We want a frisbee-shaped, cordless robot that cleans the floor of small home pools. The buyers have flat-bottomed pools up to 2 m deep and about 20 m² of floor. They want to drop it in, leave it alone and fetch it out from the edge. It has to turn back at walls by itself and must not keep running the same track. Pools differ, so the owner should be able to change how tightly it circles. We plan 30,000 a year.

It has 30 W to work with and must run 0.9 hours on a charge. Water is chlorinated, up to about 28 °C, and the thing lies in the sun between uses, so IP68 at 2 m. It should keep back grit from 0.2 mm up and hold 0.5 kg of wet debris, which must not fall out again when it stops. Emptying it takes no tools. It should weigh under 3.5 kg dry and go in a 400 x 400 x 210 mm carton. Lifted out full of water it pulls 70 N, by hand or with the owner's pool pole, whose hook is 6 mm rod. A 12 mm finger must not reach anything that spins fast, and if it's switched on out of water it should complain and stop. It charges standing on the ground from our existing charger: 12.6 V, 1 A, right-angle 5.5 x 2.1 mm barrel plug.

We assemble in our own plant and have a toolroom. Around us are suppliers for castings, machining, presswork, plastics, rubber, extrusions, turned and headed parts, sheet metal, foam and textiles, springs, printed prototypes, electronics and battery packs. Send me a layout with your reasons before you detail anything.

---

**What the pool asks**

The hard limits are 30 W, 3.5 kg and a 210 mm carton. There are three load cases: travelling on the floor, stopping at a wall, and being lifted with 70 N. Water at 2 m presses with 0.02 MPa.

**Design decisions**

1. **Flood the shell and keep only a can dry.** A dry hull 350 mm across and 50 mm deep would displace 4.8 litres, so at 3.5 kg it would float. The can displaces about 1.1 litres, or 10.8 N. Ten steel plates in it add 0.58 kg and leave about 3 N on the wheels. Vents in the cover let the shell's air out.

2. **Let the pump's jet drive the robot.** Driven wheels would have 3 N x 0.3 = 0.9 N of grip, and would need another motor, gearing and shaft seal. The pump must discharge its water anyway. At an estimated 49 L/min through a 22.6 x 25 mm neck, the water leaves at 1.45 m/s and pushes with 0.82 kg/s x 1.45 = 1.2 N.

3. **Put everything on one vertical axis.** The can stands in the middle, with the debris bowl around it and the impeller above. The can's lid ends 118 mm above the floor, the impeller at 150, and the head that catches its water at 157. With the motor in the head, its leads would cross a turning joint.

4. **Reverse by turning the whole head.** Two fixed outlets would need a diverter moved against a jet of about 1 N, while a small float gives hundredths of a newton. Instead, the pump's swirl turns the head. Its torque is about the impeller's 0.056 N m, which puts 0.6 N on a peg 92 mm from the axis. Two opposite pegs hold the outlet astern or ahead.

5. **Let the water release the head.** A swing plate on the head carries a claw that bears on the peg.
   - The peg pushes 3.9 mm below the pivot (2.3 N mm) and the float adds 0.035 N x 90 mm x cos 20° = 3 N mm. Both lift the plate.
   - At 16 m/min the water presses with 36 Pa on some 74 cm², or 0.27 N at about 70 mm. That 19 N mm keeps the plate down.
   - At a wall this pressure ends and the plate rises. The claw is clear within 80° of swing, and the cap stops the plate at 107°.

6. **Carry the head on balls and rollers.** Twelve 3 mm stainless balls take the downward load on a smooth track. Four acetal rollers, 15.3 mm across, centre the head in the cover's 120 mm hole, and their flanges keep it from lifting out. Two lands run 0.2 mm above the track to keep sand from the balls and the pump.

7. **Steer with one wheel at a time.** The front and rear wheels stand 1 mm higher than the side wheels, so the robot rocks and only one of them touches. The jet is high and presses the leading one down. A peg in one of three slots limits its angle to 11–14, 5–11 or 2–5°. With 144 mm from the side axles to the steering wheel, 144 / tan(angle) gives circles of 0.6 to 4.1 m radius. No setting runs straight.

8. **Trap the debris under the filter.** Two inlets, about 100 x 18 mm, are staggered to sweep a 180 mm track. Their flaps are ASA, which sinks; PP would float open. The bowl holds about 2 litres (49,000 mm² x 41 mm) below a polyester mesh with 0.18 mm openings. Two screened umbrella valves drain it when it is lifted.

9. **Match the impeller to the motor.** A 48 mm impeller with five short vanes needs an estimated 0.056 N m at 3,050 rpm. The 12 V brushed motor is rated 0.06 N m at 3,000 rpm, so no gearing is needed. It hangs from a 2.5 mm aluminium disc under the lid, which passes its heat to the pumped water.

10. **Seal the can at few places.** The lid has a 3 mm O-ring in a 2.4 mm groove, a squeeze of 20%. Two lip seals run on the shaft. Plain 316 would wear under them, so the shaft's surface is carburised at low temperature, which stays stainless but costs more. At 2 m, water presses on the 30 mm button boot with 0.02 MPa x 707 mm² = 14 N, so a spigot backs it. Its 15 mm bore still leaves 3.5 N over the switch; whether that presses it has to be worked out.

11. **Lift by a cord on the head.** It is 3 m long and ends in a floating handle with an eye for the hook. The handle's ring is 12 mm wide, for an estimated 0.32 x 70 N x 42 mm / 106 mm³ = 8.9 MPa; at 8 mm it would see some 21, twice the third of PP's yield that we allow. The eye's bar is 7.2 mm wide, for some 10 MPa. The pull passes through the head's rollers to the cover's lip, then by four clips to the chassis. The two roller posts nearest the cord are webbed to the cap's screw pillars.

**Making**

- **Injection moulded:** at 30,000 a year the tools pay for themselves. ASA serves the sunlit shells, ABS the can, acetal the running parts and clips, and PP the inlets, filter frame and handle. Walls are mostly 2.5 to 3 mm with 0.6 to 1.5° of draft.
- **Impeller:** two mouldings joined by ultrasound, because a closed wheel cannot leave a simple mould.
- **Pressed from silicone:** button boot and socket plug.
- **Stamped:** ballast and motor plate.
- **Die cut:** mesh, drain screens, foam float and battery pad.
- **Cold headed in 316 stainless:** axles and hinge pins, knurled where they are pressed in.
- **Bought:** motor, seals, three-cell pack of 3,500 mAh, control board to our layout, switch, charging socket, connectors, valves, brushes, balls, O-rings, screws, cord and its float ball.

**Wiring**

All leads stay in the can and none crosses a joint. The motor's are at least 200 mm long, so it can be plugged in with the lid lying beside the can. Two electrodes sense water; the board sounds a buzzer and stops the motor when it is dry, and cuts a stall at 5 A.

**Assembly and service**

1. Fit inlets with flaps, brushes, drains and wheel units to the chassis, then lay in the filter.
2. Stake the track ring to the cover and screw on the pegs.
3. Build the head with its balls and swing plate, set it on the cover and fit the rollers from below.
4. Fill the can: boot, socket, electrodes, ballast, cradle, board and pack.
5. Press the seals into the lid and hang the motor from it. Plug in the motor, close the lid, and fit impeller and nut.
6. Screw the can under the cover.
7. Pin the clips to the chassis, lower this top onto it and shut the clips. Thread on the float ball and handle.

To empty it, the owner opens four clips, lifts off the top with the can, and takes out the filter. Two keys let the cover seat only with its pegs in line with the side wheels.

**Check against the brief**

| Target | Verdict |
|---|---|
| Carton 400 x 400 x 210 mm | Met: 350 mm across, 187 mm high with the plate down |
| Under 3.5 kg | Met: about 3 kg |
| 0.9 h at 30 W | Met: with 2,500 mAh, a new pack's 27.75 Wh / 30 W = 0.92 h would have almost no margin, and ageing would take it below. The 3,500 mAh cells are of the same size but cost more and charge longer: worn to 80%, they give 38.85 Wh x 0.8 / 30 W = 1.04 h |
| 20 m² of floor | To be tested: 0.18 m x 16 m/min x 54 min = 155 m² swept, if it reaches that speed |
| Grit from 0.2 mm | To be tested: the mesh holds it back at 0.18 mm, but the 0.2 mm gap under the head's lands has no margin and must be narrowed, tolerances included |
| 0.5 kg of debris, kept in | Room met; closing of the flaps to be tested |
| Finger safety | Met: the outlet's bar leaves two 9.5 mm slots and, with the top lifted off, lid and cover leave 9.6 mm |
| IP68 at 2 m | To be tested |
| Lift of 70 N | Missed, and to be tested: the clips' preload is only 4 x 15 N = 60 N. They must hook the cover so that the pull tightens them, worked out for a robot that hangs askew. The handle sees some 10 MPa, barely under our limit, so its eye's bar must be widened; the posts see an estimated 14 |
| 6 mm pole hook | Met: the handle's eye is 18 mm wide and nearly 10 high |
| Water of 28 °C | To be tested: the motor's case reaches an estimated 64 °C. The pack is 3.6 mm from it, and its own temperature must be calculated against the cells' usual limit of 60 °C |
| Chlorine, and sun between uses | Not shown: acetal and PP need grades proven in both, and the pack's heat in the sun is still to be calculated |
| Turning back at walls; no repeated track; adjustable circles | The first two to be tested; three settings provided |
| Tool-free emptying | To be tested with the new clips: the four as drawn open by hand, and those that the pull tightens must too |
| Charging on the ground | To be tested: the robot is tipped to plug in, and the plug's body then has 13 mm under the socket |
| Alarm and stop when dry | To be tested |

**Weak spots**

- The claw's release beats friction by an estimated 1 N mm at a coefficient of 0.3, and by 0.6 at 0.4; the mouldings' tolerances must still be worked in.
- A clogged filter draws the head down harder and may slow its turn; we must work out by how much.
- The motor has only 7% of torque in hand, at 12 V. The pump's torque must be measured, and speed and flow found for the pack's 11.1 V.
- A leak past the shaft's seals would reach the lithium pack. This stays open: the pack needs a sealed case of its own.
- Ballast is a fifth of the mass, the price of a dry can.

**Open points: not yet in the model**

- Clips that the pull tightens: these hold up its release.
- The pack's sealed case: so does this.
- A narrower gap under the head's lands.
- A wider bar at the handle's eye.

design.py (build123d, millimetres) builds the pieces and their assembly, and ends with product, the parts list, where each made piece names the folder of its shop programs. Its other words: bodies: what moves as one, the first standing still; joins: how the copies of a body hold; joints: a tree, each at 0 in the pose drawn; after: joints that move first; holds_by: the pair that keeps a setting, or hand, or load; flexible: thin and springy; stops: copies that meet at the end of a range; rolls: how it runs on the floor; cables: drawn only; order: each copy with the way it comes from, and how far; show: about six seconds of the product at work; set: formed after fitting; slack: loose by nature, but captive; along: threaded on before the wire is fixed; limbs: a latch, tab or flap that bends as part of its piece; yearly: how many are made in a year; spec: the ratings, loads, sizes and flows of such a product; drives: what moves each axis; tools: tool points with their payload. Part 1 of 3:

FILE: design.py
"""Frisbee cordless pool floor cleaner. It heads along +y; its jet leaves along -y."""

import math
from functools import cache

from build123d import *


# ---- Mouldings
WALL = 2.5
DRAFT = 1
RIB_DRAFT = 0.6
PILOT_29, CLEAR_29, BOSS_29 = 2.4, 3.3, 7  # for 2.9 thread-forming screws
PILOT_35, CLEAR_35, BOSS_35 = 2.9, 3.9, 8  # for 3.5 thread-forming screws
PRESS = 0.04  # on a pin's shank; its knurl stands 0.2 proud of that and is drawn plain
LEAD_IN = 0.4

# ---- Body
BODY_R = 175
RIM_Z = 62
DOME_R, DOME_Z = 262, -129.5  # the dome is a part of this sphere
SEAMS = (0, 90, 180, 270)
CORNERS = (45, 135, 225, 315)  # clips, can lugs and filter ribs
SEAM_W, SEAM_DEEP, SEAM_BLEND = 4.4, 1.3, 48
SEAM_KNEE, SEAM_FLARE = 171, 12  # the seams open out at the rim
SEAM_PINS, SEAM_PIN_D, SEAM_PIN_DEEP, SEAM_PIN_GRIP = (121, 154), 2.6, 4, 2.2
VENT_R, VENT_D, VENT_BOSS_D = 109, 3, 5.6  # in the seams, at the top of each wheel bay
STAKE_D, STAKE_H = 4.2, 0.8
SEAT_R, SEAT_Z = 80.5, 118.5
HOLE_R = 60
TRACK_Z = 121
STUB_R, STUB_RELIEF_D, STUB_RELIEF_DEEP = 68, 6, 0.7  # the stub of the cover's sprue stands on the seat, in a relief of the track ring
PEG_X, PEG_D, PEG_FOOT_D, PEG_Z, PEG_TOP = 92, 9, 11, 114.5, 134
PEG_EDGE = 2  # the claw rides out over this round, which keeps the peg's push ahead of friction
PEG_SCREW_Z, LIP_RIBS = 108.5, 16
TONGUE_R, TONGUE_Z = 172.2, 59
KEYS, KEY_R, KEY_D, KEY_Z, SHELF_R = CORNERS[::2], 163, 4, 54.5, 168  # the cover seats only with its pegs over the side wheels

# ---- Clips
CLIP_W, CLIP_PLAY = 28, 1
CLIP_PIN_R, CLIP_PIN_Z, CLIP_PIN_D, CLIP_PIN_L = 169, 49, 3, 36
CLIP_PIN_HEAD = (5, 1)
CLIP_FACE_R, CLIP_TOP, CLIP_TIP_R, CLIP_TIP_Z, CLIP_TIP_ROUND = 174.4, 69.5, 161.5, 75.5, 10  # leaves 14 for a finger behind the tip
CLIP_T, CLIP_CATCH, CLIP_OPEN, TONGUE_LIFT = 1.4, 2, 190, 15  # of the catch, 1.3 is left once the seat is sprung onto the bead
KNUCKLE_R, TONGUE_ROOT_Z = 3.2, 64.8
CLIP_SEAT_R, CLIP_PRELOAD = 168.8, 0.4  # with 0.1 of play at its pin, each clip clamps the cover with about 15 N, and opens with 12 to 20
SCALLOP_R, SCALLOP_Z, SCALLOP_TOP = 148, 64.5, 96
LEDGE_R, BEAD_R, BEAD_W, BEAD_Z = CLIP_FACE_R - CLIP_T, 165.5, 4.5, 67
CHEEK_Z = 44

# ---- Chassis
FLOOR_Z, DECK_Z, TRAY_Z = 15, 54, 59.5
BOWL_R, BOWL_FOOT_R, BOWL_WALL, BOWL_DRAFT = 166, 154, 3, 1.5
BAY_R, BAY_BLEND = 35, 15
NOTCH_R, NOTCH_AT = 30, 188
COLLAR_R = 61
DRAIN_AT, DRAIN_D, DRAIN_Z, DRAIN_WINDOWS, SCREEN_Z = (56, -112), 34, 21, 6, 28.5
UMBRELLA_D, UMBRELLA_STEM = 30, 4

# ---- Wheels
WHEEL_AT, WHEEL_D, WHEEL_W, WHEEL_RIBS = 140, 50, 12, 6
AXLE_D, AXLE_L, AXLE_HEAD = 4, 20, (6.5, 1.2)
# The front and rear wheels stand higher than the side wheels, so the robot rocks, and never has both on the floor.
# The jet, high above the drag, presses the leading one down: it alone steers, and the trailing one is 2 clear.
# Both are set to the same hand, so that each run, ahead or astern, turns the robot on the same way round the pool
ROCK = 1
TRAIL = 4  # outward
SOCKET_R, SOCKET_Z, SOCKET_TOP = 23.5, 58, 72
STEM_D, STEM_SLOT, BARB = 9, 3, 0.9
CROWN_R, CROWN_Z, LEG_X, LEG_T = 22.5, 54.5, 7, 3.4
LIMIT_R, LIMIT_D, LIMIT_PLAY, LIMIT_COLLAR = 17.5, 4, 0.2, 0.8
# Friction holds a swivel anywhere in its slot, so each slot begins where the last one ends. None runs straight, so that the robot never retraces its path
LIMITS = {"A": (-140, 11, 14), "B": (-90, 5, 11), "C": (-40, 2, 5)}  # the peg's place, and the wheel's least and greatest angle

# ---- Inlets and brushes
INLET_AT, INLET_L, INLET_W = (40, 86), 100, 18
INLET_LIP_Z, INLET_EAR_Z, INLET_TOP, INLET_SCREW_X = 9, 27, 29.5, 59
FLAP_Y, FLAP_Z, FLAP_X, FLAP_PIN_D, FLAP_PIN_L, FLAP_OPEN = -13.5, 32.5, 44, 2, 12, 60
FLAP_PIN_SEAT, FLAP_PIN_BORE = FLAP_PIN_D - PRESS / 2, FLAP_PIN_D + 0.3  # in the inlet, in the flap
FLAP_PIN_HEAD, FLAP_PLAY, FLAP_LUG = (3.5, 0.8), 0.4, 4
BRUSH_AT, BRUSH_L, BRUSH_SCREW_X, BRUSH_BACK, BRUSH_TIP_Z = (-66, 86), 64, 38, 3, 1

# ---- Filter
TRAY_BAND, TRAY_BORE_R, TRAY_HUB_Z, MESH_T = 9, 61.1, 68, 0.5

# ---- Drive can
CAN_R, CAN_FOOT_R, CAN_WALL, CAN_TOP, CAN_FLANGE_R = 64, 59.6, 3, 96, 69
CAN_TURN = 90  # puts the pack over the axis that the robot rocks about
DOWEL_AT, DOWEL_D = 22.5, 3  # clocks can, lid and cover
CAN_FLOOR = FLOOR_Z + CAN_WALL
RING_BORE, RING_CORD, RING_DEEP = 127, 3, 2.4
LID_SCREW_R, LID_SCREWS, LUG_R = 72.5, 8, 84
LID_FLANGE_Z, LID_UNDER, LID_TOP = 99, 101.5, 104
SHAFT_D, SEAL_D, SEAL_W, SEAL_Z = 5, 15, 6, 103.2
MOTOR_D, MOTOR_L, MOTOR_BOSS_D, MOTOR_BOSS_H, MOTOR_SCREW_X, MOTOR_TAB_X = 35.8, 50, 13, 4, 12.5, 12  # 545 frame
MOUNT_R, MOUNT_T, MOUNT_SCREW, MOUNT_PIN_Y, MOUNT_PILOT = 56.5, 2.5, 17, 16, 8
MOTOR_Z = LID_UNDER - MOUNT_T
POCKET_D, POCKET_DEEP = 6.6, 2.8  # in the lid, over the motor's screws
BALLAST_R, BALLAST_X, BALLAST_T, BALLAST_PLIES = 55.5, 21, 3, 5
CRADLE_Z, CRADLE_T = CAN_FLOOR + BALLAST_PLIES * BALLAST_T, 2
STACK_SCREWS = [(x, y) for x in (40, -40) for y in (13, -13)]
BOARD_Z, BOARD_T, BOARD_R, BOARD_BACK, BOARD_FRONT = 37, 1.6, 52, -43, 18
BOARD_TOP = BOARD_Z + BOARD_T
BOARD_POSTS = [(x, BOARD_BACK + 3) for x in (24, 2, -24)]  # under the plugs
PACK, PACK_Y, PACK_Z = (68, 19, 56), 31, 37.5  # three 18650 cells side by side
PAD, PAD_SQUEEZE = (50, 12, 8), 2.5
BOOT_D, BOOT_FLANGE_D, BOOT_FLANGE_T, BOOT_SQUEEZE = 30, 37, 2, 0.3
BOOT_Z, BOOT_SKIN, BOOT_GAP = 13.5, 1.2, 0.5
SPIGOT_D, SPIGOT_BORE = 22, 15
SWITCH_BODY, PLUNGER_W, PLUNGER_Z, SWITCH_TRAVEL = (9.8, 9.2, 10.5), 3.3, BOARD_Z - 17.5, 2.3  # C&K PVA1, height H1
JACK_AT, JACK_D, JACK_HEAD, JACK_SEAT_D, JACK_SEAT_DEEP = (0, -44), 8, 2, 11.8, 1.2
PROBES, PROBE_D, PROBE_SEAT_D, PROBE_SEAT_DEEP, TAG_T = [(12, -28), (-12, -28)], 4, 6.6, 0.8, 0.3
PACK_PLUG_AT, MOTOR_PLUG_AT, SENSE_PLUG_AT = (40, 0, 90), (14, -35, 0), (-10, -35, 0)  # x, y, turn
VH_PITCH, VH_DEEP, VH_HIGH = 3.96, 8.5, 13  # JST VH
XH_PITCH, XH_DEEP, XH_HIGH = 2.5, 5.8, 10  # JST XH

# ---- Impeller
IMPELLER_R, EYE_R, VANES, VANE_R, VANE_T = 24, 10, 5, 14.5, 2  # short vanes: 3050 rpm, 0.056 N m, 49 L/min with a clean filter
SHROUD_Z, VANE_Z, HUB_Z, NUT_Z, IMPELLER_TOP = 118, 126, 131, 141, 150
SHAFT_FLAT, SHAFT_END_D, SHOULDER_Z = 2, 4, 138.5  # the flat is measured from the axis

# ---- Head
HEAD_R, BASE_Z, HEAD_Z, HEAD_LAND = 78, 123, 125.5, 0.8
SKIRT_GAP, SKIRT_R = 0.2, 65.4  # two lands, as close to the track as the mesh is fine, keep sand from the balls and the pump
BORE_R = 25.5
ROLLER_AT, ROLLER_FLANGE_D, POST_D, POST_Z, POST_FILLET, POST_BOSS_Z = 52.2, 21, 9, 112.5, 1, 131
ROLLER_PLAY = 0.15  # a side, on its post and in the cover's hole; the jet pushes the head through both, and its bore still clears the impeller
ROLLER_D = 2 * (HOLE_R - ROLLER_AT - ROLLER_PLAY)
BALL_D, BALL_AT, BALLS = 3, 72.2, 12
CAGE_W, CAGE_T, CAGE_PLAY = 6.6, 2.4, 0.5
HEAD_SCREWS, HEAD_BOSS_Z = [(46.5, 40.5), (-46.5, 40.5), (36, -23)], 143
BLEEDS, BLEED_R, BLEED_D = (135, 180, 225), 31, 2  # let the air under the head into the volute
# The waist of the cap: its radius every 20 degrees from +x
HEAD_PLAN = (60, 66, 72, 75, 76, 76, 75, 72, 65, 57, 51, 48, 50, 58, 62, 58, 56, 56)
# Its sections: height, share of the flare that is left, share of the waist
HEAD_LEVELS = ((HEAD_Z + HEAD_LAND, 1, 0.997), (128, 0.8, 1), (130.3, 0.56, 1), (133.2, 0.33, 1), (137, 0.13, 1), (141.5, 0.02, 0.995), (146, 0, 0.985), (149.5, 0, 0.97),
               (152.3, 0, 0.935), (154, 0, 0.875), (155.1, 0, 0.79), (155.9, 0, 0.68), (156.5, 0, 0.55), (156.9, 0, 0.4), (157.1, 0, 0.25), (157.2, 0, 0.1))
GRIP_R, GRIP_W, GRIP_SPAN, GRIP_Z = 57, 14, 68, 134
GRIP_RIB_AT, GRIP_RIB_Z = 101, 147
GRIP_VENTS, GRIP_VENT_W = (75, 110), 5  # flood the cap, and let its air out
EYE_X, EYE_Z, EYE_D = -24, 143, 5
NOZZLE_X, NECK_W, MOUTH_X, MOUTH_W = 7, 27, 9, 46
NECK_Y, FLARE_Y, MOUTH_Y, NECK_Z, MOUTH_Z, MOUTH_LEAN = -36, -66, -80, 153, 157, 5
VOLUTE_R, VOLUTE_STEP = 28, 3.5
DUCT_WALL, GUARD_T, GUARD_Y, GUARD_GRIP = 2.2, 3.6, (-64, -53), 2.5
TOWER_X, TOWER_BACK, TOWER_FRONT, TOWER_Z = 70, -28, 4.5, 146

# ---- Swing plate
PIVOT_Y, PIVOT_Z, PIVOT_D, PIVOT_DEEP, PIVOT_HEAD = -PEG_D / 2, PEG_TOP + 1, 5, 14, (7, 1.6)  # level with the peg's top, so that its push passes close to the pivot
PLATE_LIE, PLATE_FREE, PLATE_SWING = 20, 80, 107.4  # above the level; from there until the claw is clear of the peg; from there to the cap's crown
PLATE_OFFSET, PLATE_T, PLATE_RIM, PLATE_ROOT = 9, 3, 1.5, 6
HUB_R, HUB_X0, CHEEK_X, HUB_X1, CLAW_X = 4.6, 70.5, 80, 84, 95
PIVOT_BOSS_R, PIVOT_WEB = 4.9, 4
# Outline: across, along from the pivot, corner radius
PADDLE = ((HUB_X0, PLATE_ROOT, 1.5), (HUB_X0, 11, 3), (63, 16, 3), (61, 29, 14), (47, 41, 16), (24, 43, 20), (6, 46, 4), (-13, 79, 32), (20, 115, 42), (82, 115, 44), (103, 54, 34),
          (HUB_X1, 21, 20), (HUB_X1, PLATE_ROOT, 1.5))
# Sections about the pivot: y, z, corner radius. The claw's first corner lies behind the peg; the swirl's 0.6 N has a lever of 4 on it, and more once it rides onto the peg's round
CLAW = ((1.3, -3.7, 0.3), (1.6, -7.5, 0.8), (-5.2, -7.5, 4.5), (-6.6, -3.6, 0.8), (-3.3, -2.1, 0.5), (-2.2, -3.9, 2.5))
HUB = ((-9.5, PLATE_OFFSET), (-3.2, -HUB_R, 4.5), (HUB_R, -HUB_R, 4.5), (HUB_R, HUB_R, 4.5), (-3.8, HUB_R - 0.2, 1), (-PLATE_ROOT + 0.1, PLATE_OFFSET))
CLAW_CHEEK = ((-9.7, PLATE_OFFSET), (-6, -7.8, 5), (2.2, -7.8, 1), (3.8, -2), (-3.5, 2), (-PLATE_ROOT - 1, PLATE_OFFSET))
ARM_RIBS, ARM_RIB_T, ARM_RIB_H, ARM_RIB_END = (73.5, 82), 2.4, 7, 77
FOOT_X, FOOT_S = (64, 69), (18, 22)
FLOAT_AT, FLOAT_L, FLOAT_W, FLOAT_T, FLOAT_SCREW_X = (35, 90), 70, 30, 4, 17

# ---- Cord
CORD_D, FLOAT_BALL_D = 3, 24
CORD_LENGTH = 3000  # as cut: the handle floats over 2 m of water
FLOAT_BALL_UP = 32  # along the cord from its knot
HANDLE_PLACE, HANDLE_TILT = (24, 240, 367), (16, 0, -18)
HANDLE_R, HANDLE_W, HANDLE_T = 38, 12, 5.6  # the lift puts some 9 MPa on the ring
LOBES, LOBE_R, LOBE_AT = 6, 16, 31
TIE_Y = -LOBE_AT - LOBE_R


# ======== Features

def tan(angle):
    return math.tan(math.radians(angle))


def polar(r, angle):
    return r * math.cos(math.radians(angle)), r * math.sin(math.radians(angle))


def dome_z(r, depth=0):
    return DOME_Z + math.sqrt((DOME_R - depth) ** 2 - r * r)


def outline(*corners):
    """A face from corners (x, y) or (x, y, radius)."""
    ends, edges = [], []
    for before, corner, after in zip((corners[-1], *corners), corners, (*corners[1:], corners[0])):
        at = Vector(corner[:2])
        if len(corner) == 2:
            ends.append((at, None, at))
            continue
        a, b = (Vector(before[:2]) - at).normalized(), (Vector(after[:2]) - at).normalized()
        half = math.acos(a.dot(b)) / 2
        leg = corner[2] / math.tan(half)
        ends.append((at + a * leg, at + (a + b).normalized() * corner[2] * (1 / math.sin(half) - 1), at + b * leg))
    for (start, middle, end), following in zip(ends, ends[1:] + ends[:1]):
        if middle is not None:
            edges.append(Edge.make_three_point_arc(start, middle, end))
        edges.append(Edge.make_line(end, following[0]))
    return upward(Face(Wire(edges)))


def upward(face):
    return face if face.normal_at().Z > 0 else -face


def oblong(x0, x1, y0, y1, radius=0):
    return outline(*[(x, y, radius) if radius else (x, y) for x, y in ((x0, y0), (x1, y0), (x1, y1), (x0, y1))])


def grown(face, by):
    return upward(Face(face.outer_wire().offset_2d(by)))


def prism(face, z0, z1, draft=DRAFT):
    """A drafted extrusion: the face at z0, narrowing toward z1."""
    solid = Solid.extrude(face.translate((0, 0, z0)), (0, 0, z1 - z0))
    sides = [f for f in solid.faces() if abs(f.normal_at().Z) < 0.5]
    return solid.draft(sides, Plane((0, 0, z0), z_dir=(0, 0, z1 - z0)), draft) if draft else solid


def post(d, z0, z1, draft=RIB_DRAFT):
    """A round boss or core pin: d across at z0, narrowing toward z1."""
    length, plane = abs(z1 - z0), Plane((0, 0, z0), x_dir=(0.6, 0.8, 0), z_dir=(0, 0, z1 - z0))
    return Solid.make_cone(d / 2, d / 2 - length * tan(draft), length, plane) if draft else Solid.make_cylinder(d / 2, length, plane)


def rod(d, start, end):
    way = Vector(end) - Vector(start)
    return Solid.make_cylinder(d / 2, way.length, Plane(start, z_dir=way))


def turned(*corners):
    """A section of corners (r, z) or (r, z, radius), revolved about z."""
    return Solid.revolve(Plane.XZ * outline(*corners), 360, Axis.Z).rotate(Axis.Z, 20)


def hoop(r0, r1, z0, z1, draft=DRAFT):
    """A ring wall: r0 to r1 at z0, thinning toward z1."""
    lean = abs(z1 - z0) * tan(draft)
    return turned((r0, z0), (r1, z0), (r1 - lean, z1), (r0 + lean, z1))


def bore(d, z0, z1, draft=RIB_DRAFT):
    """A hole with a lead-in at its mouth, z0."""
    way = math.copysign(LEAD_IN, z1 - z0)
    return turned((0, z0), (d / 2 + LEAD_IN, z0), (d / 2, z0 + way), (d / 2 - abs(z1 - z0) * tan(draft), z1), (0, z1))


def across(face, x0, x1, draft=0):
    """A section in (y, z), extruded along x."""
    return Plane.YZ * prism(face, x0, x1, draft)


def arc_slot(r, middle, span, width):
    with BuildSketch() as slot:
        SlotArc(Edge.make_circle(r, start_angle=middle - span / 2, end_angle=middle + span / 2), width)
    return upward(slot.face())


def headed_pin(d, length, head_d, head_h):
    with BuildPart() as pin:
        add(turned((0, -length), (d * 0.4, -length), (d / 2, d / 4 - length), (d / 2, 0), (head_d / 2, 0, head_h / 6), (head_d / 2, head_h, head_h / 2), (0, head_h)))
    return pin.part


def turns(angles):
    return Locations(*[Rot(Z=a) for a in angles])


# ======== Shapes that several pieces share

@cache
def wavy(inset):
    """The wall of the debris bowl, round the wheel bays and behind the clips."""
    with BuildSketch() as wall:
        Circle(BOWL_R - inset)
        with Locations(*[polar(WHEEL_AT, a) for a in SEAMS]):
            Circle(BAY_R + inset, mode=Mode.SUBTRACT)
        with Locations(*[polar(NOTCH_AT, a) for a in CORNERS]):
            Circle(NOTCH_R + inset, mode=Mode.SUBTRACT)
        fillet([v for v in wall.vertices() if abs(math.hypot(v.X, v.Y) - BOWL_R + inset) < 0.01], BAY_BLEND - inset)
    return upward(wall.face())


def bowl(inset, top):
    flank = turned((0, FLOOR_Z + inset), (BOWL_FOOT_R - inset, FLOOR_Z + inset, 9 - inset), (BOWL_R + 5 - inset, RIM_Z + 2), (0, RIM_Z + 2))
    return prism(wavy(inset), top, FLOOR_Z - 1, BOWL_DRAFT) & flank


@cache
def dome(depth):
    """All that lies more than depth under the dome."""
    r, z0 = DOME_R - depth, RIM_Z - 6
    foot = math.sqrt(r * r - (z0 - DOME_Z) ** 2)
    crown = Edge.make_three_point_arc((foot, z0), (foot / 2, dome_z(foot / 2, depth)), (0, DOME_Z + r))
    section = Face(Wire([crown, Edge.make_line((0, DOME_Z + r), (0, z0)), Edge.make_line((0, z0), (foot, z0))]))
    return Solid.revolve(Plane.XZ * section, 360, Axis.Z).rotate(Axis.Z, 20)


@cache
def star(grow):
    """The sunk middle of the cover, and the four seams that run out of it."""
    half, knee, end, flare = SEAM_W / 2 + grow, SEAM_KNEE - grow * tan(22.5), BODY_R + 10, SEAM_FLARE - grow
    with BuildSketch() as shape:
        Circle(SEAT_R + grow)
        with turns(SEAMS):
            add(outline((SEAT_R / 2, -half), (knee, -half, flare), (end, knee - end - half), (end, end - knee + half), (knee, half, flare), (SEAT_R / 2, half)))
        fillet([v for v in shape.vertices() if math.hypot(v.X, v.Y) < SEAT_R + 5 and min(abs(v.X), abs(v.Y)) > 0.1], SEAM_BLEND - grow)
    return upward(shape.face())


def scallop(grow, end):
    half = CLIP_W / 2 + CLIP_PLAY + grow
    return outline((end, -half), (end, half), (SCALLOP_R - grow, half, half - 0.5), (SCALLOP_R - grow, -half, half - 0.5))


def head_body(inset):
    """The cap's skin, or what lies inset under it: round at the foot, a drop above."""
    sections = []
    for z, flare, share in HEAD_LEVELS:
        plan = [Vector(polar((r + (HEAD_R - r) * flare) * share, 360 * k / len(HEAD_PLAN))) for k, r in enumerate(HEAD_PLAN)]
        outward = [(b - a).normalized().rotate(Axis.Z, -90) for a, b in zip(plan[-1:] + plan, plan[1:] + plan[:1])]
        points = [p - n * inset + Vector(0, 0, z - inset) for p, n in zip(plan, outward)]
        sections.append(Wire([Edge.make_spline(points, periodic=True, parameters=list(range(len(points) + 1)))]))
    return Solid.make_loft(sections)


def nozzle(inset, foot, past=0):
    """The outlet's duct, open below, with a flared mouth that leans back."""
    neck, mouth, z0, z1 = NECK_W / 2 - inset, MOUTH_W / 2 - inset, NECK_Z - inset, MOUTH_Z - inset
    sections = []
    for x, y, half, top in ((NOZZLE_X, NECK_Y, neck, z0), (NOZZLE_X, FLARE_Y, neck, z0), (MOUTH_X, MOUTH_Y - 4, mouth + 1, z1 + 2)):
        lean, r = (top - HEAD_Z) * tan(2), 4 - inset
        face = outline((x - half, foot), (x + half, foot), (x + half - lean, top, r), (x - half + lean, top, r))
        sections.append((Plane.XZ.offset(-y) * face).outer_wire())
    slope = MOUTH_LEAN / (MOUTH_Z - HEAD_Z)
    side = outline((0, HEAD_Z - 10), (0, MOUTH_Z + 10), (MOUTH_Y + MOUTH_LEAN + 10 * slope - past, MOUTH_Z + 10), (MOUTH_Y - 10 * slope - past, HEAD_Z - 10))
    return Solid.make_loft(sections, ruled=True) & across(side, -MOUTH_W, MOUTH_W)


def volute(grow, z, reach):
    """A spiral of four quarter circles that opens anticlockwise, from the tongue to the duct."""
    half, r = VOLUTE_STEP / 2, VOLUTE_R + grow
    left, right = (NOZZLE_X + way * (NECK_W / 2 - WALL + 0.5 + grow) for way in (-1, 1))
    start = -math.degrees(math.acos((right - half) / r))
    end = 360 - math.degrees(math.acos((left - half) / (r + 3 * VOLUTE_STEP)))
    arcs = (((half, half), start, 0), ((-half, half), 0, 90), ((-half, -half), 90, 180), ((half, -half), 180, end))
    edges = [Edge.make_three_point_arc(*[Vector(*centre, z) + Vector(polar(r + k * VOLUTE_STEP, a)) for a in (a0, (a0 + a1) / 2, a1)]) for k, (centre, a0, a1) in enumerate(arcs)]
    duct = [edges[-1] @ 1, Vector(left, reach, z), Vector(right, reach, z), edges[0] @ 0]
    return Wire(edges + [Edge.make_line(a, b) for a, b in zip(duct, duct[1:])])


def grip(grow, floor):
    """The crescent finger slot at the front of the head."""
    return prism(arc_slot(GRIP_R, 90, GRIP_SPAN, GRIP_W + 1 + 2 * grow), MOUTH_Z + 4, floor)


def grip_vent(angle):
    inner = GRIP_R - GRIP_W / 2
    return Rot(Z=angle) * prism(oblong(inner - 4, inner + 0.8, -GRIP_VENT_W / 2, GRIP_VENT_W / 2), GRIP_Z - 3, MOUTH_Z, RIB_DRAFT)


def guard_plan(grow):
    return oblong(NOZZLE_X - GUARD_T / 2 - grow, NOZZLE_X + GUARD_T / 2 + grow, GUARD_Y[0] - grow, GUARD_Y[1] + grow, GUARD_T / 2 - 0.1 + grow)


def tower(inset, foot):
    """The blister that carries the swing plate."""
    back, front, r = TOWER_BACK + inset, TOWER_FRONT - inset, 4.5 - inset
    side = outline((back - 0.7, foot), (front + 0.7, foot), (front, TOWER_Z - inset, r), (back, TOWER_Z - inset, r))
    return across(side, 42, TOWER_X + 2) & prism(oblong(41, TOWER_X - inset + 0.2, back - 5, front + 5), foot, TOWER_Z + 1, RIB_DRAFT)


def limit_slot(place, play):
    """A peg at that place meets its ends at the wheel's least and greatest angle."""
    at, least, most = LIMITS[place]
    return arc_slot(LIMIT_R, at + (least + most) / 2, most - least - 2 * math.degrees(LIMIT_PLAY / LIMIT_R), LIMIT_D + 2 * play)


# ======== Cover

def cover_room(depth):
    """What lies under the cover's skin, which dips with the seams."""
    lining = prism(star(depth), RIM_Z - 5, TRACK_Z + 15, 0) - dome(depth + SEAM_DEEP)
    limit = turned((0, RIM_Z - 4), (BODY_R - depth, RIM_Z - 4), (BODY_R - depth - 1, SEAT_Z - depth), (0, SEAT_Z - depth))
    return (dome(depth) - lining) & limit


def bead_hollow():
    return prism(oblong(BEAD_R + 1.8, BEAD_R + BEAD_W - 0.2, -CLIP_W / 2, CLIP_W / 2), RIM_Z, BEAD_Z - 2.2)


def make_cover():
    with BuildPart() as cover:
        add(dome(0) & turned((0, RIM_Z), (BODY_R, RIM_Z), (BODY_R - 1.5, SEAT_Z), (0, SEAT_Z)))
        add(prism(star(0), RIM_Z, TRACK_Z + 15, 0) - dome(SEAM_DEEP), mode=Mode.SUBTRACT)  # seams
        add(cover_room(WALL), mode=Mode.SUBTRACT)
        under = dome(WALL - 0.5)
        # The wavy wall presses the filter tray down
        add((prism(wavy(-0.2), 114, RIM_Z, RIB_DRAFT) - prism(wavy(2), RIM_Z - 1, 115, RIB_DRAFT)) & under)
        tongue = turned((TONGUE_R - 1.4, TONGUE_Z), (TONGUE_R - LEAD_IN, TONGUE_Z), (TONGUE_R, TONGUE_Z + 1), (TONGUE_R + 0.1, RIM_Z), (TONGUE_R + 0.8, RIM_Z),
                        (TONGUE_R + 0.8, RIM_Z + 2.5), (TONGUE_R - 1.6, RIM_Z + 5))  # enters the chassis' rim
        add(tongue)
        gap = CLIP_W / 2 + CLIP_PLAY
        with turns(CORNERS):
            add(prism(oblong(BOWL_R - 5, BODY_R + 5, -gap - 5, gap + 5), RIM_Z, TONGUE_Z - 1, 0), mode=Mode.SUBTRACT)
            add(prism(scallop(WALL + 0.6, TONGUE_R + 0.3), SCALLOP_TOP, RIM_Z) & under)
            add(prism(scallop(0.6, BODY_R + 5), SCALLOP_TOP, SCALLOP_Z), mode=Mode.SUBTRACT)
            add(prism(oblong(LEDGE_R, BODY_R + 6, -gap + 0.1, gap - 0.1), RIM_Z, SCALLOP_Z + 0.1, -DRAFT), mode=Mode.SUBTRACT)  # the shut clip's back stops on this ledge
            bead = outline((BEAD_R - 0.2, SCALLOP_Z - 1), (LEDGE_R - 0.3, SCALLOP_Z - 1), (LEDGE_R - 0.4, SCALLOP_Z + 0.6), (BEAD_R + BEAD_W, BEAD_Z, 1.2), (BEAD_R, BEAD_Z, 0.5))
            add(Plane.XZ * prism(bead, -gap - 0.5, gap + 0.5, 0))  # ramped outside, to lead the clip's nose over it
            add(bead_hollow(), mode=Mode.SUBTRACT)
        with turns(KEYS):
            add(turned((0, RIM_Z), (KEY_D / 2, RIM_Z), (KEY_D / 2 - 0.1, KEY_Z + 1), (KEY_D / 2 - 1, KEY_Z), (0, KEY_Z)).translate((KEY_R, 0)))
        # Bosses for the can's lugs, with gussets
        with turns(CORNERS):
            add(post(BOSS_35 + 0.5, SEAT_Z, LID_FLANGE_Z).translate((LUG_R, 0)) & under)
            add(across(outline((-12, SEAT_Z), (12, SEAT_Z), (3, LID_TOP + 1), (-3, LID_TOP + 1)), LUG_R - 2, LUG_R + 2) & prism(oblong(LUG_R - 1, LUG_R + 1, -14, 14), SEAT_Z, LID_TOP) & under)
            gusset = outline((LUG_R, SEAT_Z), (LUG_R + 18, SEAT_Z), (LUG_R + 18, dome_z(LUG_R + 18, WALL)), (LUG_R + 3, LID_TOP + 1), (LUG_R, LID_TOP + 1))
            add(Plane.XZ * prism(gusset, -2, 2, 0) & prism(oblong(LUG_R, LUG_R + 19, -1, 1), SEAT_Z, LID_TOP) & under)
            add(bore(PILOT_35, LID_FLANGE_Z, LID_FLANGE_Z + 15).translate((LUG_R, 0)), mode=Mode.SUBTRACT)
        dowel = turned((0, SEAT_Z - 1), (DOWEL_D / 2 + 0.6, SEAT_Z - 1), (DOWEL_D / 2 + 0.4, LID_TOP + 0.5), (DOWEL_D / 2, LID_TOP + 0.5), (DOWEL_D / 2 - 0.05, LID_TOP - 2.5), (DOWEL_D / 2 - 0.5, LID_TOP - 3), (0, LID_TOP - 3))
        add(dowel.translate(polar(CAN_FLANGE_R, CAN_TURN + DOWEL_AT)))
        # A ribbed ring stiffens the lip that the rollers run under; its notches let the air through
        add(hoop(HEAD_R - 4, HEAD_R - 2, SEAT_Z - 1, SEAT_Z - 6.5))
        with turns(SEAMS):
            add(prism(oblong(HEAD_R - 5, HEAD_R - 1, -VENT_D / 2, VENT_D / 2), SEAT_Z - 7, SEAT_Z - WALL), mode=Mode.SUBTRACT)
        with PolarLocations(VENT_R, len(SEAMS)):
            add(post(VENT_BOSS_D + 0.3, dome_z(VENT_R) - 7, TRACK_Z, 0), mode=Mode.SUBTRACT)
        with PolarLocations(0, LIP_RIBS, 180 / LIP_RIBS):
            add(prism(oblong(HOLE_R + 6, HEAD_R - 3, -0.8, 0.8), SEAT_Z - 1, SEAT_Z - 5.5))
        add(post(2 * HOLE_R + 0.2, SEAT_Z - 5, SEAT_Z + 1), mode=Mode.SUBTRACT)
        with turns((0, 180)):
            add(post(PEG_FOOT_D + 3, PEG_Z - WALL, PEG_Z, 0).translate((PEG_X, 0)) & dome(SEAM_DEEP + 0.3))
        with Locations((PEG_X, 0), (-PEG_X, 0)):
            add(post(PEG_FOOT_D, PEG_Z - WALL + 0.1, PEG_Z, 0))
            add(post(BOSS_29 + 1, PEG_Z - 1, PEG_SCREW_Z))
            add(post(PEG_FOOT_D + 0.4, PEG_Z, TRACK_Z, 0), mode=Mode.SUBTRACT)
            add(post(CLEAR_29, PEG_SCREW_Z - 1, TRACK_Z, 0), mode=Mode.SUBTRACT)
        for r in SEAM_PINS:  # seats for the track ring's pins
            shoulder = dome_z(r) - SEAM_PIN_DEEP
            boss = post(SEAM_PIN_D + 4, dome_z(r) + 3, shoulder - SEAM_PIN_GRIP).translate((r, 0)) & dome(SEAM_DEEP + 0.5)
            with turns(SEAMS):
                add(boss)
                add(post(SEAM_PIN_D + 1.5, dome_z(r) + 3, shoulder).translate((r, 0)), mode=Mode.SUBTRACT)
                add(post(SEAM_PIN_D + 0.2, shoulder, shoulder - SEAM_PIN_GRIP, 0).translate((r, 0)), mode=Mode.SUBTRACT)
    return cover.part


def track_ring(staked):
    """The ring that the head turns on; its four points run out into the seams, and their pins are heat-staked under the cover."""
    with BuildPart() as ring:
        add(dome(0) & post(2 * BODY_R - 1.5, RIM_Z, TRACK_Z, 0))
        add(dome(SEAM_DEEP) & post(3 * BODY_R, 0, SEAT_Z, 0), mode=Mode.SUBTRACT)
        add(prism(star(-0.2), RIM_Z - 1, TRACK_Z + 1, 0), mode=Mode.INTERSECT)
        add(post(2 * HOLE_R + 2, TRACK_Z + 1, SEAT_Z - 1), mode=Mode.SUBTRACT)
        with Locations((PEG_X, 0), (-PEG_X, 0)):
            add(post(PEG_FOOT_D + 0.4, PEG_Z - 10, TRACK_Z + 1, 0), mode=Mode.SUBTRACT)
        with PolarLocations(STUB_R, 2):  # the ring goes in either way round
            add(post(STUB_RELIEF_D, SEAT_Z, SEAT_Z + STUB_RELIEF_DEEP, DRAFT), mode=Mode.SUBTRACT)
        # Vents: the air in the cover's wheel bays leaves through these as the robot sinks
        chimney = (post(VENT_BOSS_D, dome_z(VENT_R) + 2, dome_z(VENT_R) - 7).translate((VENT_R, 0)) & dome(SEAM_DEEP / 2)) - dome(SEAM_DEEP + WALL)
        with turns(SEAMS):
            add(chimney)
            add(post(VENT_D, dome_z(VENT_R) - 8, TRACK_Z, 0).translate((VENT_R, 0)), mode=Mode.SUBTRACT)
        for r in SEAM_PINS:
            shoulder, half = dome_z(r) - SEAM_PIN_DEEP, SEAM_PIN_D / 2
            neck, foot = half - 0.03, shoulder - SEAM_PIN_GRIP
            tip = foot - STAKE_H * (STAKE_D / (2 * neck - 0.05)) ** 2
            end = ((STAKE_D / 2, foot), (STAKE_D / 2, foot - STAKE_H), (0, foot - STAKE_H)) if staked else ((neck - 0.05, tip), (0, tip))
            pin = turned((0, shoulder + 6), (half + 0.55, shoulder + 6), (half + 0.4, shoulder), (half, shoulder), (neck, foot), *end)
            with turns(SEAMS):
                add(pin.translate((r, 0)) & dome(SEAM_DEEP / 2))
    return ring.part


def make_track_ring():
    return track_ring(True)


def make_stop_peg():
    high = PEG_TOP - PEG_Z
    with BuildPart() as peg:
        add(turned((0, 0), (PEG_FOOT_D / 2, 0), (PEG_FOOT_D / 2 - 0.1, 2.5), (PEG_D / 2 + 0.15, 3), (PEG_D / 2 - 0.02, high, PEG_EDGE), (0, high)))
        add(bore(PILOT_29, 0, high - 2.5), mode=Mode.SUBTRACT)
    return peg.part


# ======== Chassis

WHEEL_PLACES = {"front": Pos(0, WHEEL_AT), "rear": Rot(Z=180) * Pos(0, WHEEL_AT), "right": Pos(WHEEL_AT, 0), "left": Rot(Z=180) * Pos(WHEEL_AT, 0)}
INLET_PLACES = [Rot(Z=a) * Pos(*INLET_AT) for a in (0, 180)]
BRUSH_PLACES = [Rot(Z=a) * Pos(*BRUSH_AT) for a in (0, 180)]
DRAIN_PLACES = [Rot(Z=a) * Pos(*DRAIN_AT) for a in (0, 180)]


def inlet_plan(grow):
    return oblong(-INLET_L / 2 - grow, INLET_L / 2 + grow, -INLET_W / 2 - grow, INLET_W / 2 + grow, 2 + grow)


def make_chassis():
    deck_top, gap = DECK_Z + WALL, CLIP_W / 2 + 0.5
    with BuildPart() as chassis:
        add(turned((0, DECK_Z), (BODY_R - 0.3, DECK_Z, 1.5), (BODY_R, RIM_Z), (BODY_R - WALL + 0.2, RIM_Z), (BODY_R - WALL, RIM_Z - 1), (BODY_R - WALL - 0.1, deck_top), (0, deck_top)))
        cheeks = oblong(BOWL_R - 14, BODY_R - 1.8, -CLIP_PIN_L / 2, CLIP_PIN_L / 2)
        with turns(CORNERS):
            add(prism(cheeks, DECK_Z + 1, CHEEK_Z))
            add(prism(cheeks, DECK_Z + 1, TRAY_Z))
            add(prism(oblong(BOWL_R - 20, BODY_R + 5, -gap - 0.2, gap + 0.2), CHEEK_Z - 1, RIM_Z + 1, RIB_DRAFT), mode=Mode.SUBTRACT)
            add(rod(CLIP_PIN_D - PRESS, (CLIP_PIN_R, -CLIP_PIN_L, CLIP_PIN_Z), (CLIP_PIN_R, CLIP_PIN_L, CLIP_PIN_Z)), mode=Mode.SUBTRACT)
            add(prism(oblong(BOWL_R - 10, SHELF_R, -gap - 1, gap + 1), TRAY_Z, TRAY_Z - WALL))  # a cover that is turned wrongly stands on these shelves by its keys
        with turns(KEYS):
            add(bore(KEY_D + 1, TRAY_Z, TRAY_Z - WALL).translate((KEY_R, 0)), mode=Mode.SUBTRACT)
        add(bowl(0, deck_top))
        add(prism(wavy(0), deck_top, TRAY_Z))
        add(bowl(BOWL_WALL, TRAY_Z + 1), mode=Mode.SUBTRACT)
        # The collar round the drive can
        add(turned((0, FLOOR_Z + 1), (COLLAR_R + 3.2, FLOOR_Z + 1), (COLLAR_R + 2.7, TRAY_Z), (0, TRAY_Z)))
        add(turned((0, FLOOR_Z), (COLLAR_R - 0.3, FLOOR_Z), (COLLAR_R + 0.3, TRAY_Z - 0.6), (COLLAR_R + 0.9, TRAY_Z), (0, TRAY_Z)), mode=Mode.SUBTRACT)
        # Wheel sockets, each with a slot for every place of the limit peg
        with Locations(*WHEEL_PLACES.values()):
            add(post(2 * (SOCKET_R + WALL), DECK_Z + 1, SOCKET_Z + WALL, DRAFT))
            add(post(STEM_D + 5.5, SOCKET_Z, SOCKET_TOP, DRAFT))
            add(post(2 * SOCKET_R, DECK_Z, SOCKET_Z, DRAFT), mode=Mode.SUBTRACT)
            add(bore(STEM_D + 0.6, SOCKET_Z, SOCKET_TOP), mode=Mode.SUBTRACT)
            add([prism(limit_slot(place, LIMIT_PLAY), SOCKET_Z, SOCKET_Z + WALL, 0) for place in LIMITS], mode=Mode.SUBTRACT)
        with Locations(*INLET_PLACES):
            add(prism(inlet_plan(2.1), FLOOR_Z + BOWL_WALL, FLOOR_Z), mode=Mode.SUBTRACT)
            with Locations((INLET_SCREW_X, 0), (-INLET_SCREW_X, 0)):
                add(post(BOSS_29, FLOOR_Z + 1, INLET_EAR_Z))
                add(bore(PILOT_29, INLET_EAR_Z, FLOOR_Z + BOWL_WALL), mode=Mode.SUBTRACT)
        with Locations(*BRUSH_PLACES):
            with Locations((BRUSH_SCREW_X, 0), (-BRUSH_SCREW_X, 0)):
                add(post(BOSS_29, FLOOR_Z + 1, FLOOR_Z + 10))
                add(bore(PILOT_29, FLOOR_Z, FLOOR_Z + 8), mode=Mode.SUBTRACT)
        # Drains, each under a screen: suction shuts their valves, and the water's weight opens them when the robot is lifted
        window = prism(outline((4.6, -1.4, 0.8), (UMBRELLA_D / 2 - 3, -5.8, 1), (UMBRELLA_D / 2 - 1.2, 0, 8), (UMBRELLA_D / 2 - 3, 5.8, 1), (4.6, 1.4, 0.8)), DRAIN_Z + WALL, DRAIN_Z)
        with Locations(*DRAIN_PLACES):
            add(post(DRAIN_D + 2 * WALL, FLOOR_Z + 1, SCREEN_Z, DRAFT))
            add(post(DRAIN_D, SCREEN_Z, DRAIN_Z + WALL, DRAFT), mode=Mode.SUBTRACT)
            add(post(DRAIN_D, FLOOR_Z, DRAIN_Z, DRAFT), mode=Mode.SUBTRACT)
            add(post(UMBRELLA_STEM, DRAIN_Z, DRAIN_Z + WALL, 0), mode=Mode.SUBTRACT)
            with PolarLocations(0, DRAIN_WINDOWS):
                add(window, mode=Mode.SUBTRACT)
    return chassis.part


def make_clip():
    """About its pin, which lies along z; x points outward and y up. The seat presses on the cover's bead, and the nose catches behind it."""
    face, top = CLIP_FACE_R - CLIP_PIN_R, CLIP_TOP - CLIP_PIN_Z
    tip, tip_z = CLIP_TIP_R - CLIP_PIN_R, CLIP_TIP_Z - CLIP_PIN_Z
    seat, seat_z = CLIP_SEAT_R - CLIP_PIN_R, BEAD_Z - CLIP_PRELOAD - CLIP_PIN_Z
    nose, nose_z = BEAD_R - 0.2 - CLIP_PIN_R - CLIP_T / 2, BEAD_Z - CLIP_CATCH - CLIP_PIN_Z
    slope = (tip_z - top) / (face - tip)
    over = lambda x: top + (face - x) * slope
    under = lambda x: over(x) - CLIP_T * math.hypot(1, slope)
    rib = lambda x, z: [(x - CLIP_T / 2, under(x - CLIP_T / 2), 0.4), (x - CLIP_T / 2, z, 0.6), (x + CLIP_T / 2, z, 0.6), (x + CLIP_T / 2, under(x + CLIP_T / 2), 0.4)]
    r = KNUCKLE_R
    side = outline((-r, -r, r - 0.1), (2.3, -r, r - 0.1), (face, 6, 8), (face, top, CLIP_T + 1), (tip - 1, over(tip - 1)), (tip - 1, under(tip - 1)), *rib(nose, nose_z), *rib(seat, seat_z),
                   (face - CLIP_T, under(face - CLIP_T), 1), (face - CLIP_T, 6.2, 6), (2.9, r, 0.8), (-r, r, r - 0.1))
    half = CLIP_W / 2
    with BuildPart() as clip:
        add(prism(side, 0, half, RIB_DRAFT))
        mirror(about=Plane.XY)
        thumb = outline((face + 2, -half - 0.2), (face + 2, half + 0.2), (tip, half + 0.2, CLIP_TIP_ROUND), (tip, -half - 0.2, CLIP_TIP_ROUND))
        add(Plane.XZ * prism(thumb, -tip_z - 3, -10, 0) + prism(oblong(tip, face + 2, -6, 10), -half, half, 0), mode=Mode.INTERSECT)  # the tongue's round end
        for end in (half, -half):
            add(post(CLIP_PIN_D + 0.5, end, 0), mode=Mode.SUBTRACT)
    return clip.part


def fork(trail, swivels):
    crown_top, axle_z = CROWN_Z + WALL, WHEEL_D / 2 + ROCK * swivels
    with BuildPart() as part:
        add(post(2 * CROWN_R, CROWN_Z, crown_top, DRAFT))
        add(post(STEM_D + 6, crown_top, SOCKET_Z, DRAFT))  # thrust face
        add(post(STEM_D + 0.2, SOCKET_Z, SOCKET_TOP + 5))
        barb = turned((0, SOCKET_TOP + 0.3), (STEM_D / 2 + BARB, SOCKET_TOP + 0.3), (STEM_D / 2 + BARB - 0.1, SOCKET_TOP + 1), (STEM_D / 2 - 0.6, SOCKET_TOP + 5), (0, SOCKET_TOP + 5))
        add(barb & prism(oblong(-STEM_D, STEM_D, -2, 2), SOCKET_TOP, SOCKET_TOP + 6, 0))  # round like the socket, so that they let go before the pinched stem shuts
        add(prism(oblong(-STEM_SLOT / 2 - 0.2, STEM_SLOT / 2 + 0.2, -STEM_D / 2 - 0.7, STEM_D / 2 + 0.7), SOCKET_TOP + 6, crown_top, RIB_DRAFT), mode=Mode.SUBTRACT)
        leg = outline((-13, CROWN_Z), (trail - 5, axle_z - 6, 5), (trail + 5, axle_z - 6, 5), (13, CROWN_Z))
        for way in (1, -1):
            x0, x1 = sorted((way * LEG_X, way * (LEG_X + LEG_T)))
            add(across(leg, x0, x1) & prism(oblong(x0, x1, -20, 20), CROWN_Z, 0, RIB_DRAFT))
        add(rod(AXLE_D - PRESS, (-AXLE_L, trail, axle_z), (AXLE_L, trail, axle_z)), mode=Mode.SUBTRACT)
        if swivels:
            with Locations(*[polar(LIMIT_R, at) for at, *_ in LIMITS.values()]):
                add(bore(LIMIT_D + 0.15, crown_top, CROWN_Z, 0), mode=Mode.SUBTRACT)
        else:
            add(prism(limit_slot("B", LIMIT_PLAY / 2), crown_top, SOCKET_Z + 2))  # key, which only the longest slot takes
    return part.part


def make_swivel_fork():
    return fork(TRAIL, True)


def make_fixed_fork():
    return fork(0, False)


def make_limit_peg():
    """Set by hand into the fork's crown; the socket's roof then traps its collar."""
    r = LIMIT_D / 2
    with BuildPart() as peg:
        add(turned((0, -2.8), (r - LEAD_IN, -2.8), (r - 0.03, LEAD_IN - 2.8), (r, 0), (r + 1.5, 0), (r + 1.48, LIMIT_COLLAR), (r, LIMIT_COLLAR), (r - 0.05, 5, 0.6), (0, 5)))
    return peg.part


def make_wheel():
    """A plain disc outside, ribbed inside."""
    r, half, hub = WHEEL_D / 2, WHEEL_W / 2, LEG_X - 0.1
    with BuildPart() as wheel:
        add(turned((0, -hub), (4.5, -hub), (4.7, half - WALL, 1), (r - 2.9, half - WALL, 1), (r - 2.7, -half), (r - 0.15, -half, 1.6), (r, 0), (r - 0.15, half, 2.5), (4.5, half), (4.4, hub), (0, hub)))
        with PolarLocations(0, WHEEL_RIBS):
            add(prism(oblong(4, r - 2, -0.8, 0.8), half - 1, 2 - half, RIB_DRAFT))
        add(bore(AXLE_D + 0.4, hub, 0), mode=Mode.SUBTRACT)
        add(bore(AXLE_D + 0.4, -hub, 0), mode=Mode.SUBTRACT)
    return wheel.part


def make_inlet():
    with BuildPart() as inlet:
        plate = outline((-INLET_SCREW_X - 4.5, 5, 3), (-INLET_L / 2 - 2, INLET_W / 2 + 3.5, 3), (INLET_L / 2 + 2, INLET_W / 2 + 3.5, 3), (INLET_SCREW_X + 4.5, 5, 3),
                        (INLET_SCREW_X + 4.5, -5, 3), (INLET_L / 2 + 2, FLAP_Y - 5.5, 3), (-INLET_L / 2 - 2, FLAP_Y - 5.5, 3), (-INLET_SCREW_X - 4.5, -5, 3))
        add(prism(plate, INLET_TOP, INLET_EAR_Z))
        add(prism(inlet_plan(2), INLET_EAR_Z, INLET_LIP_Z))
        add(prism(inlet_plan(0), INLET_TOP, INLET_LIP_Z), mode=Mode.SUBTRACT)
        lug = outline((FLAP_Y - 3.5, INLET_TOP), (FLAP_Y + 3.5, INLET_TOP), (FLAP_Y + 3.2, FLAP_Z + 3, 3), (FLAP_Y - 3.2, FLAP_Z + 3, 3))
        for x0 in (FLAP_X + FLAP_PLAY, -FLAP_X - FLAP_PLAY - FLAP_LUG):
            add(across(lug, x0, x0 + FLAP_LUG) & prism(oblong(x0, x0 + FLAP_LUG, -30, 0), INLET_TOP, FLAP_Z + 4))
        add(rod(FLAP_PIN_SEAT, (-INLET_L, FLAP_Y, FLAP_Z), (INLET_L, FLAP_Y, FLAP_Z)), mode=Mode.SUBTRACT)
        with Locations((INLET_SCREW_X, 0), (-INLET_SCREW_X, 0)):
            add(post(CLEAR_29, INLET_EAR_Z, INLET_TOP, 0), mode=Mode.SUBTRACT)
    return inlet.part


def make_flap():
    """A shallow tray that lies on the inlet; its heels stop it when it is open."""
    half, front, back = INLET_L / 2 + 1.5, INLET_W / 2 + 2, -INLET_W / 2 - 0.7
    heel_y, heel_z = 4.5, (FLAP_Z - INLET_TOP - 4.5 * math.sin(math.radians(FLAP_OPEN))) / -math.cos(math.radians(FLAP_OPEN))
    with BuildPart() as flap:
        add(prism(oblong(-half, half, back, front, 2), FLAP_Z + 3.2, INLET_TOP))
        for x0, x1 in ((-half + 1.6, -0.8), (0.8, half - 1.6)):
            add(prism(oblong(x0, x1, back + 1.6, front - 1.6, 1), FLAP_Z + 3.2, INLET_TOP + 1.6), mode=Mode.SUBTRACT)
        knuckle = outline((back + 0.8, FLAP_Z + 3.2), (FLAP_Y - heel_y - 0.1, FLAP_Z + 3.2), (FLAP_Y - heel_y, FLAP_Z + heel_z), (FLAP_Y - 2.6, FLAP_Z + heel_z),
                          (FLAP_Y - 2.4, FLAP_Z - 2.5, 2.3), (FLAP_Y + 2.4, FLAP_Z - 2.5, 2.3), (FLAP_Y + 2.6, FLAP_Z + 0.5), (back + 0.8, FLAP_Z + 0.5))
        for x0 in (FLAP_X - 7, -FLAP_X):
            add(across(knuckle, x0, x0 + 7) & prism(oblong(x0, x0 + 7, -30, 0), FLAP_Z + 3.2, INLET_TOP))
        add(rod(FLAP_PIN_BORE, (-half, FLAP_Y, FLAP_Z), (half, FLAP_Y, FLAP_Z)), mode=Mode.SUBTRACT)
    return flap.part


# ======== Filter

def make_filter_frame():
    with BuildPart() as frame:
        add(prism(wavy(0.1), TRAY_Z, RIM_Z))
        add(prism(wavy(TRAY_BAND), RIM_Z, TRAY_Z), mode=Mode.SUBTRACT)
        add(prism(wavy(BOWL_WALL + 0.4), TRAY_Z, TRAY_Z - 3) - prism(wavy(BOWL_WALL + 2), TRAY_Z - 3, TRAY_Z))  # lip, inside the bowl
        add(post(2 * (TRAY_BORE_R + TRAY_BAND), TRAY_Z, RIM_Z, DRAFT))
        add(post(2 * (TRAY_BORE_R + WALL) + 0.4, TRAY_Z, TRAY_HUB_Z, DRAFT))  # the hub seals under the can's shoulder
        with turns(CORNERS):
            add(prism(oblong(TRAY_BORE_R, NOTCH_AT - NOTCH_R - 5, -3.5, 3.5), TRAY_Z, RIM_Z))
            add(prism(oblong(TRAY_BORE_R, SCALLOP_R - 6, -0.9, 0.9), RIM_Z, RIM_Z + 4))
        add(turned((0, TRAY_Z), (TRAY_BORE_R, TRAY_Z), (TRAY_BORE_R + 0.15, TRAY_HUB_Z - LEAD_IN), (TRAY_BORE_R + 0.15 + LEAD_IN, TRAY_HUB_Z), (0, TRAY_HUB_Z)), mode=Mode.SUBTRACT)
    return frame.part


def make_filter_mesh():
    """Polyester weave with 0.18 openings, heat-welded to the frame once that has shrunk; drawn plain and 0.5 thick"""
    with BuildPart() as mesh:
        extrude(wavy(BOWL_WALL + 2.3), MESH_T)
        Hole(COLLAR_R + 4)
    return mesh.part


def make_drain_screen():
    """The filter's weave, heat-welded over each drain, so that the catch stays in the bowl"""
    with BuildPart() as screen:
        with BuildSketch():
            Circle(DRAIN_D / 2 + WALL - 0.3)
        extrude(amount=MESH_T)
    return screen.part


# ======== Drive can

LID_ANGLES = [360 * k / LID_SCREWS for k in range(LID_SCREWS)]
MOUNT_SCREWS = [(x, y) for x in (MOUNT_SCREW, -MOUNT_SCREW) for y in (MOUNT_SCREW, -MOUNT_SCREW)]

def make_can():
    """Its shoulder holds the filter's hub down on the collar, and shuts the way from the floor to the clean side; suction presses the two together."""
    flange_z, inner = CAN_TOP - 4.4, CAN_R - CAN_WALL
    waist, shoulder = CAN_FOOT_R + (TRAY_HUB_Z - FLOOR_Z) * tan(DRAFT), CAN_R - (flange_z - TRAY_HUB_Z) * tan(DRAFT)
    with BuildPart() as can:
        add(turned((0, FLOOR_Z), (CAN_FOOT_R, FLOOR_Z, 4), (waist, TRAY_HUB_Z, 0.5), (shoulder, TRAY_HUB_Z), (CAN_R, flange_z), (CAN_FLANGE_R - 0.1, flange_z), (CAN_FLANGE_R, CAN_TOP),
                   (inner + 0.5, CAN_TOP), (inner, CAN_TOP - 0.5), (shoulder - CAN_WALL, TRAY_HUB_Z + CAN_WALL, 0.5), (waist - CAN_WALL, TRAY_HUB_Z + CAN_WALL, 2),
                   (CAN_FOOT_R - CAN_WALL, CAN_FLOOR, 1), (0, CAN_FLOOR)))
        with Locations(polar(CAN_FLANGE_R, DOWEL_AT)):
            add(post(DOWEL_D + 1.6, CAN_TOP, flange_z, DRAFT))
            add(turned((0, CAN_TOP), (DOWEL_D / 2, CAN_TOP), (DOWEL_D / 2 - 0.05, CAN_TOP + 3.5), (DOWEL_D / 2 - 0.5, CAN_TOP + 4), (0, CAN_TOP + 4)))
        with turns(LID_ANGLES):
            add(post(BOSS_35, CAN_TOP, CAN_TOP - 14, DRAFT).translate((LID_SCREW_R, 0)))
            add(prism(oblong(CAN_FLANGE_R - 1, LID_SCREW_R, -3, 3), CAN_TOP, flange_z))
            add(prism(oblong(CAN_R - 1, LID_SCREW_R, -1.1, 1.1), flange_z + 1, CAN_TOP - 13))
            add(bore(PILOT_35, CAN_TOP, CAN_TOP - 11.5).translate((LID_SCREW_R, 0)), mode=Mode.SUBTRACT)
        add(hoop(RING_BORE / 2 - 0.4, RING_BORE / 2 + RING_CORD + 0.5, CAN_TOP, CAN_TOP - RING_DEEP), mode=Mode.SUBTRACT)
        with Locations(*STACK_SCREWS):
            add(post(BOSS_29 + 0.5, CAN_FLOOR, CRADLE_Z))
            add(bore(PILOT_29, CRADLE_Z, CAN_FLOOR), mode=Mode.SUBTRACT)
        add(bore(BOOT_D, CAN_FLOOR, FLOOR_Z), mode=Mode.SUBTRACT)
        for places, d, seat_d, deep in (([JACK_AT], JACK_D, JACK_SEAT_D, JACK_SEAT_DEEP), (PROBES, PROBE_D, PROBE_SEAT_D, PROBE_SEAT_DEEP)):  # holes with O-ring seats
            with Locations(*places):
                add(post(d + 0.2, FLOOR_Z, CAN_FLOOR, 0), mode=Mode.SUBTRACT)
                add(post(seat_d, FLOOR_Z, FLOOR_Z + deep, 0), mode=Mode.SUBTRACT)
    return can.part


def lug(inset):
    return outline((CAN_FLANGE_R - 5, -10.5 + inset), (LUG_R + 6.3 - inset, -4.8 + inset * 0.82, 5.6 - inset), (LUG_R + 6.3 - inset, 4.8 - inset * 0.82, 5.6 - inset), (CAN_FLANGE_R - 5, 10.5 - inset))


def make_lid():
    inner, seals_top = CAN_R - 2 * CAN_WALL, SEAL_Z + 2 * SEAL_W
    with BuildPart() as lid:
        add(post(2 * CAN_FLANGE_R, CAN_TOP, LID_TOP, DRAFT))
        with turns(CORNERS):
            add(prism(lug(0), CAN_TOP, LID_TOP))
            add(prism(lug(1.8), LID_TOP, LID_FLANGE_Z), mode=Mode.SUBTRACT)
        add(hoop(CAN_FLANGE_R - 2.4, CAN_FLANGE_R - 0.2, LID_FLANGE_Z, LID_TOP))
        add(hoop(inner + CAN_WALL, CAN_FLANGE_R - 2, LID_TOP, LID_FLANGE_Z), mode=Mode.SUBTRACT)
        with PolarLocations(0, 2 * LID_SCREWS):
            add(prism(oblong(inner + 2, CAN_FLANGE_R - 1, -0.8, 0.8), LID_FLANGE_Z, LID_TOP - 0.5))
        with PolarLocations(LID_SCREW_R, LID_SCREWS):
            add(post(11.4, CAN_TOP, LID_TOP, DRAFT))
            add(post(7.8, LID_TOP, LID_FLANGE_Z, DRAFT), mode=Mode.SUBTRACT)
            add(post(CLEAR_35, CAN_TOP, LID_FLANGE_Z, 0), mode=Mode.SUBTRACT)
        with PolarLocations(LUG_R, len(CORNERS), CORNERS[0]):
            add(post(BOSS_35 + 4.6, CAN_TOP, LID_TOP, DRAFT))  # a cup for the cover's boss
            add(post(BOSS_35 + 1, LID_TOP, LID_FLANGE_Z, DRAFT), mode=Mode.SUBTRACT)
            add(post(CLEAR_35, CAN_TOP, LID_FLANGE_Z, 0), mode=Mode.SUBTRACT)
        with Locations(polar(CAN_FLANGE_R, DOWEL_AT)):  # takes the can's dowel from below, and the cover's from above
            add(post(DOWEL_D + 4, CAN_TOP, LID_TOP, DRAFT))
            for end in (CAN_TOP, LID_TOP):
                add(bore(DOWEL_D + 0.3, end, (CAN_TOP + LID_TOP) / 2), mode=Mode.SUBTRACT)
        add(prism(oblong(-inner, inner, -0.6, 0.6), LID_TOP, LID_TOP + 0.6))  # rib across the top
        add(turned((0, CAN_TOP), (inner + 2.8, CAN_TOP), (inner + 2.7, CAN_TOP - 2.4), (inner + 2.1, CAN_TOP - 3), (0, CAN_TOP - 3)))  # spigot
        add(post(2 * inner, CAN_TOP - 3, LID_UNDER, DRAFT), mode=Mode.SUBTRACT)
        add(turned((0, LID_TOP), (SEAL_D / 2 + 3, LID_TOP), (SEAL_D / 2 + 2.8, seals_top + WALL, 1.5), (0, seals_top + WALL)))
        with GridLocations(2 * MOTOR_SCREW_X, 0, 2, 1):
            add(post(POCKET_D + 4.4, LID_TOP, LID_UNDER + POCKET_DEEP + 2.2, DRAFT))
            add(post(POCKET_D, LID_UNDER, LID_UNDER + POCKET_DEEP, DRAFT), mode=Mode.SUBTRACT)
        add(bore(SEAL_D, LID_UNDER, seals_top), mode=Mode.SUBTRACT)
        add(post(SHAFT_D + 1.5, seals_top, seals_top + WALL, 0), mode=Mode.SUBTRACT)
        with Locations(*MOUNT_SCREWS):  # blind, so that no screw passes the lid
            add(post(BOSS_29, LID_TOP, LID_UNDER + MOUNT_PILOT + 2, DRAFT))
            add(bore(PILOT_29, LID_UNDER, LID_UNDER + MOUNT_PILOT), mode=Mode.SUBTRACT)
        with Locations((0, MOUNT_PIN_Y), (0, -MOUNT_PIN_Y)):
            add(post(3, LID_UNDER, MOTOR_Z + 0.2))
    return lid.part


def make_motor_plate():
    """It lies flat under the lid, which the pumped water cools: in water of 28 C the motor's 10 W bring it to 42 C, and the motor's case to 64 C.
    The heat paste on its two faces is not drawn"""
    with BuildPart() as plate:
        with BuildSketch():
            Circle(MOUNT_R)
            Circle(MOTOR_BOSS_D / 2 + 0.05, mode=Mode.SUBTRACT)
            with Locations((MOTOR_SCREW_X, 0), (-MOTOR_SCREW_X, 0), *MOUNT_SCREWS):
                Circle(CLEAR_29 / 2, mode=Mode.SUBTRACT)
            with Locations((0, MOUNT_PIN_Y), (0, -MOUNT_PIN_Y)):
                Circle(1.55, mode=Mode.SUBTRACT)
        extrude(amount=MOUNT_T)
    return plate.part


def make_ballast():
    """The air in the can would float the robot: these plates leave about 3 N on the wheels."""
    with BuildPart() as plate:
        with BuildSketch() as shape:
            Circle(BALLAST_R)
            split(bisect_by=Plane.YZ.offset(BALLAST_X))
            fillet([v for v in shape.vertices() if v.X < BALLAST_X + 1], 3)
            with Locations(*STACK_SCREWS[:2]):
                Circle(BOSS_29 / 2 + 0.5, mode=Mode.SUBTRACT)
        extrude(amount=BALLAST_T)
    return plate.part
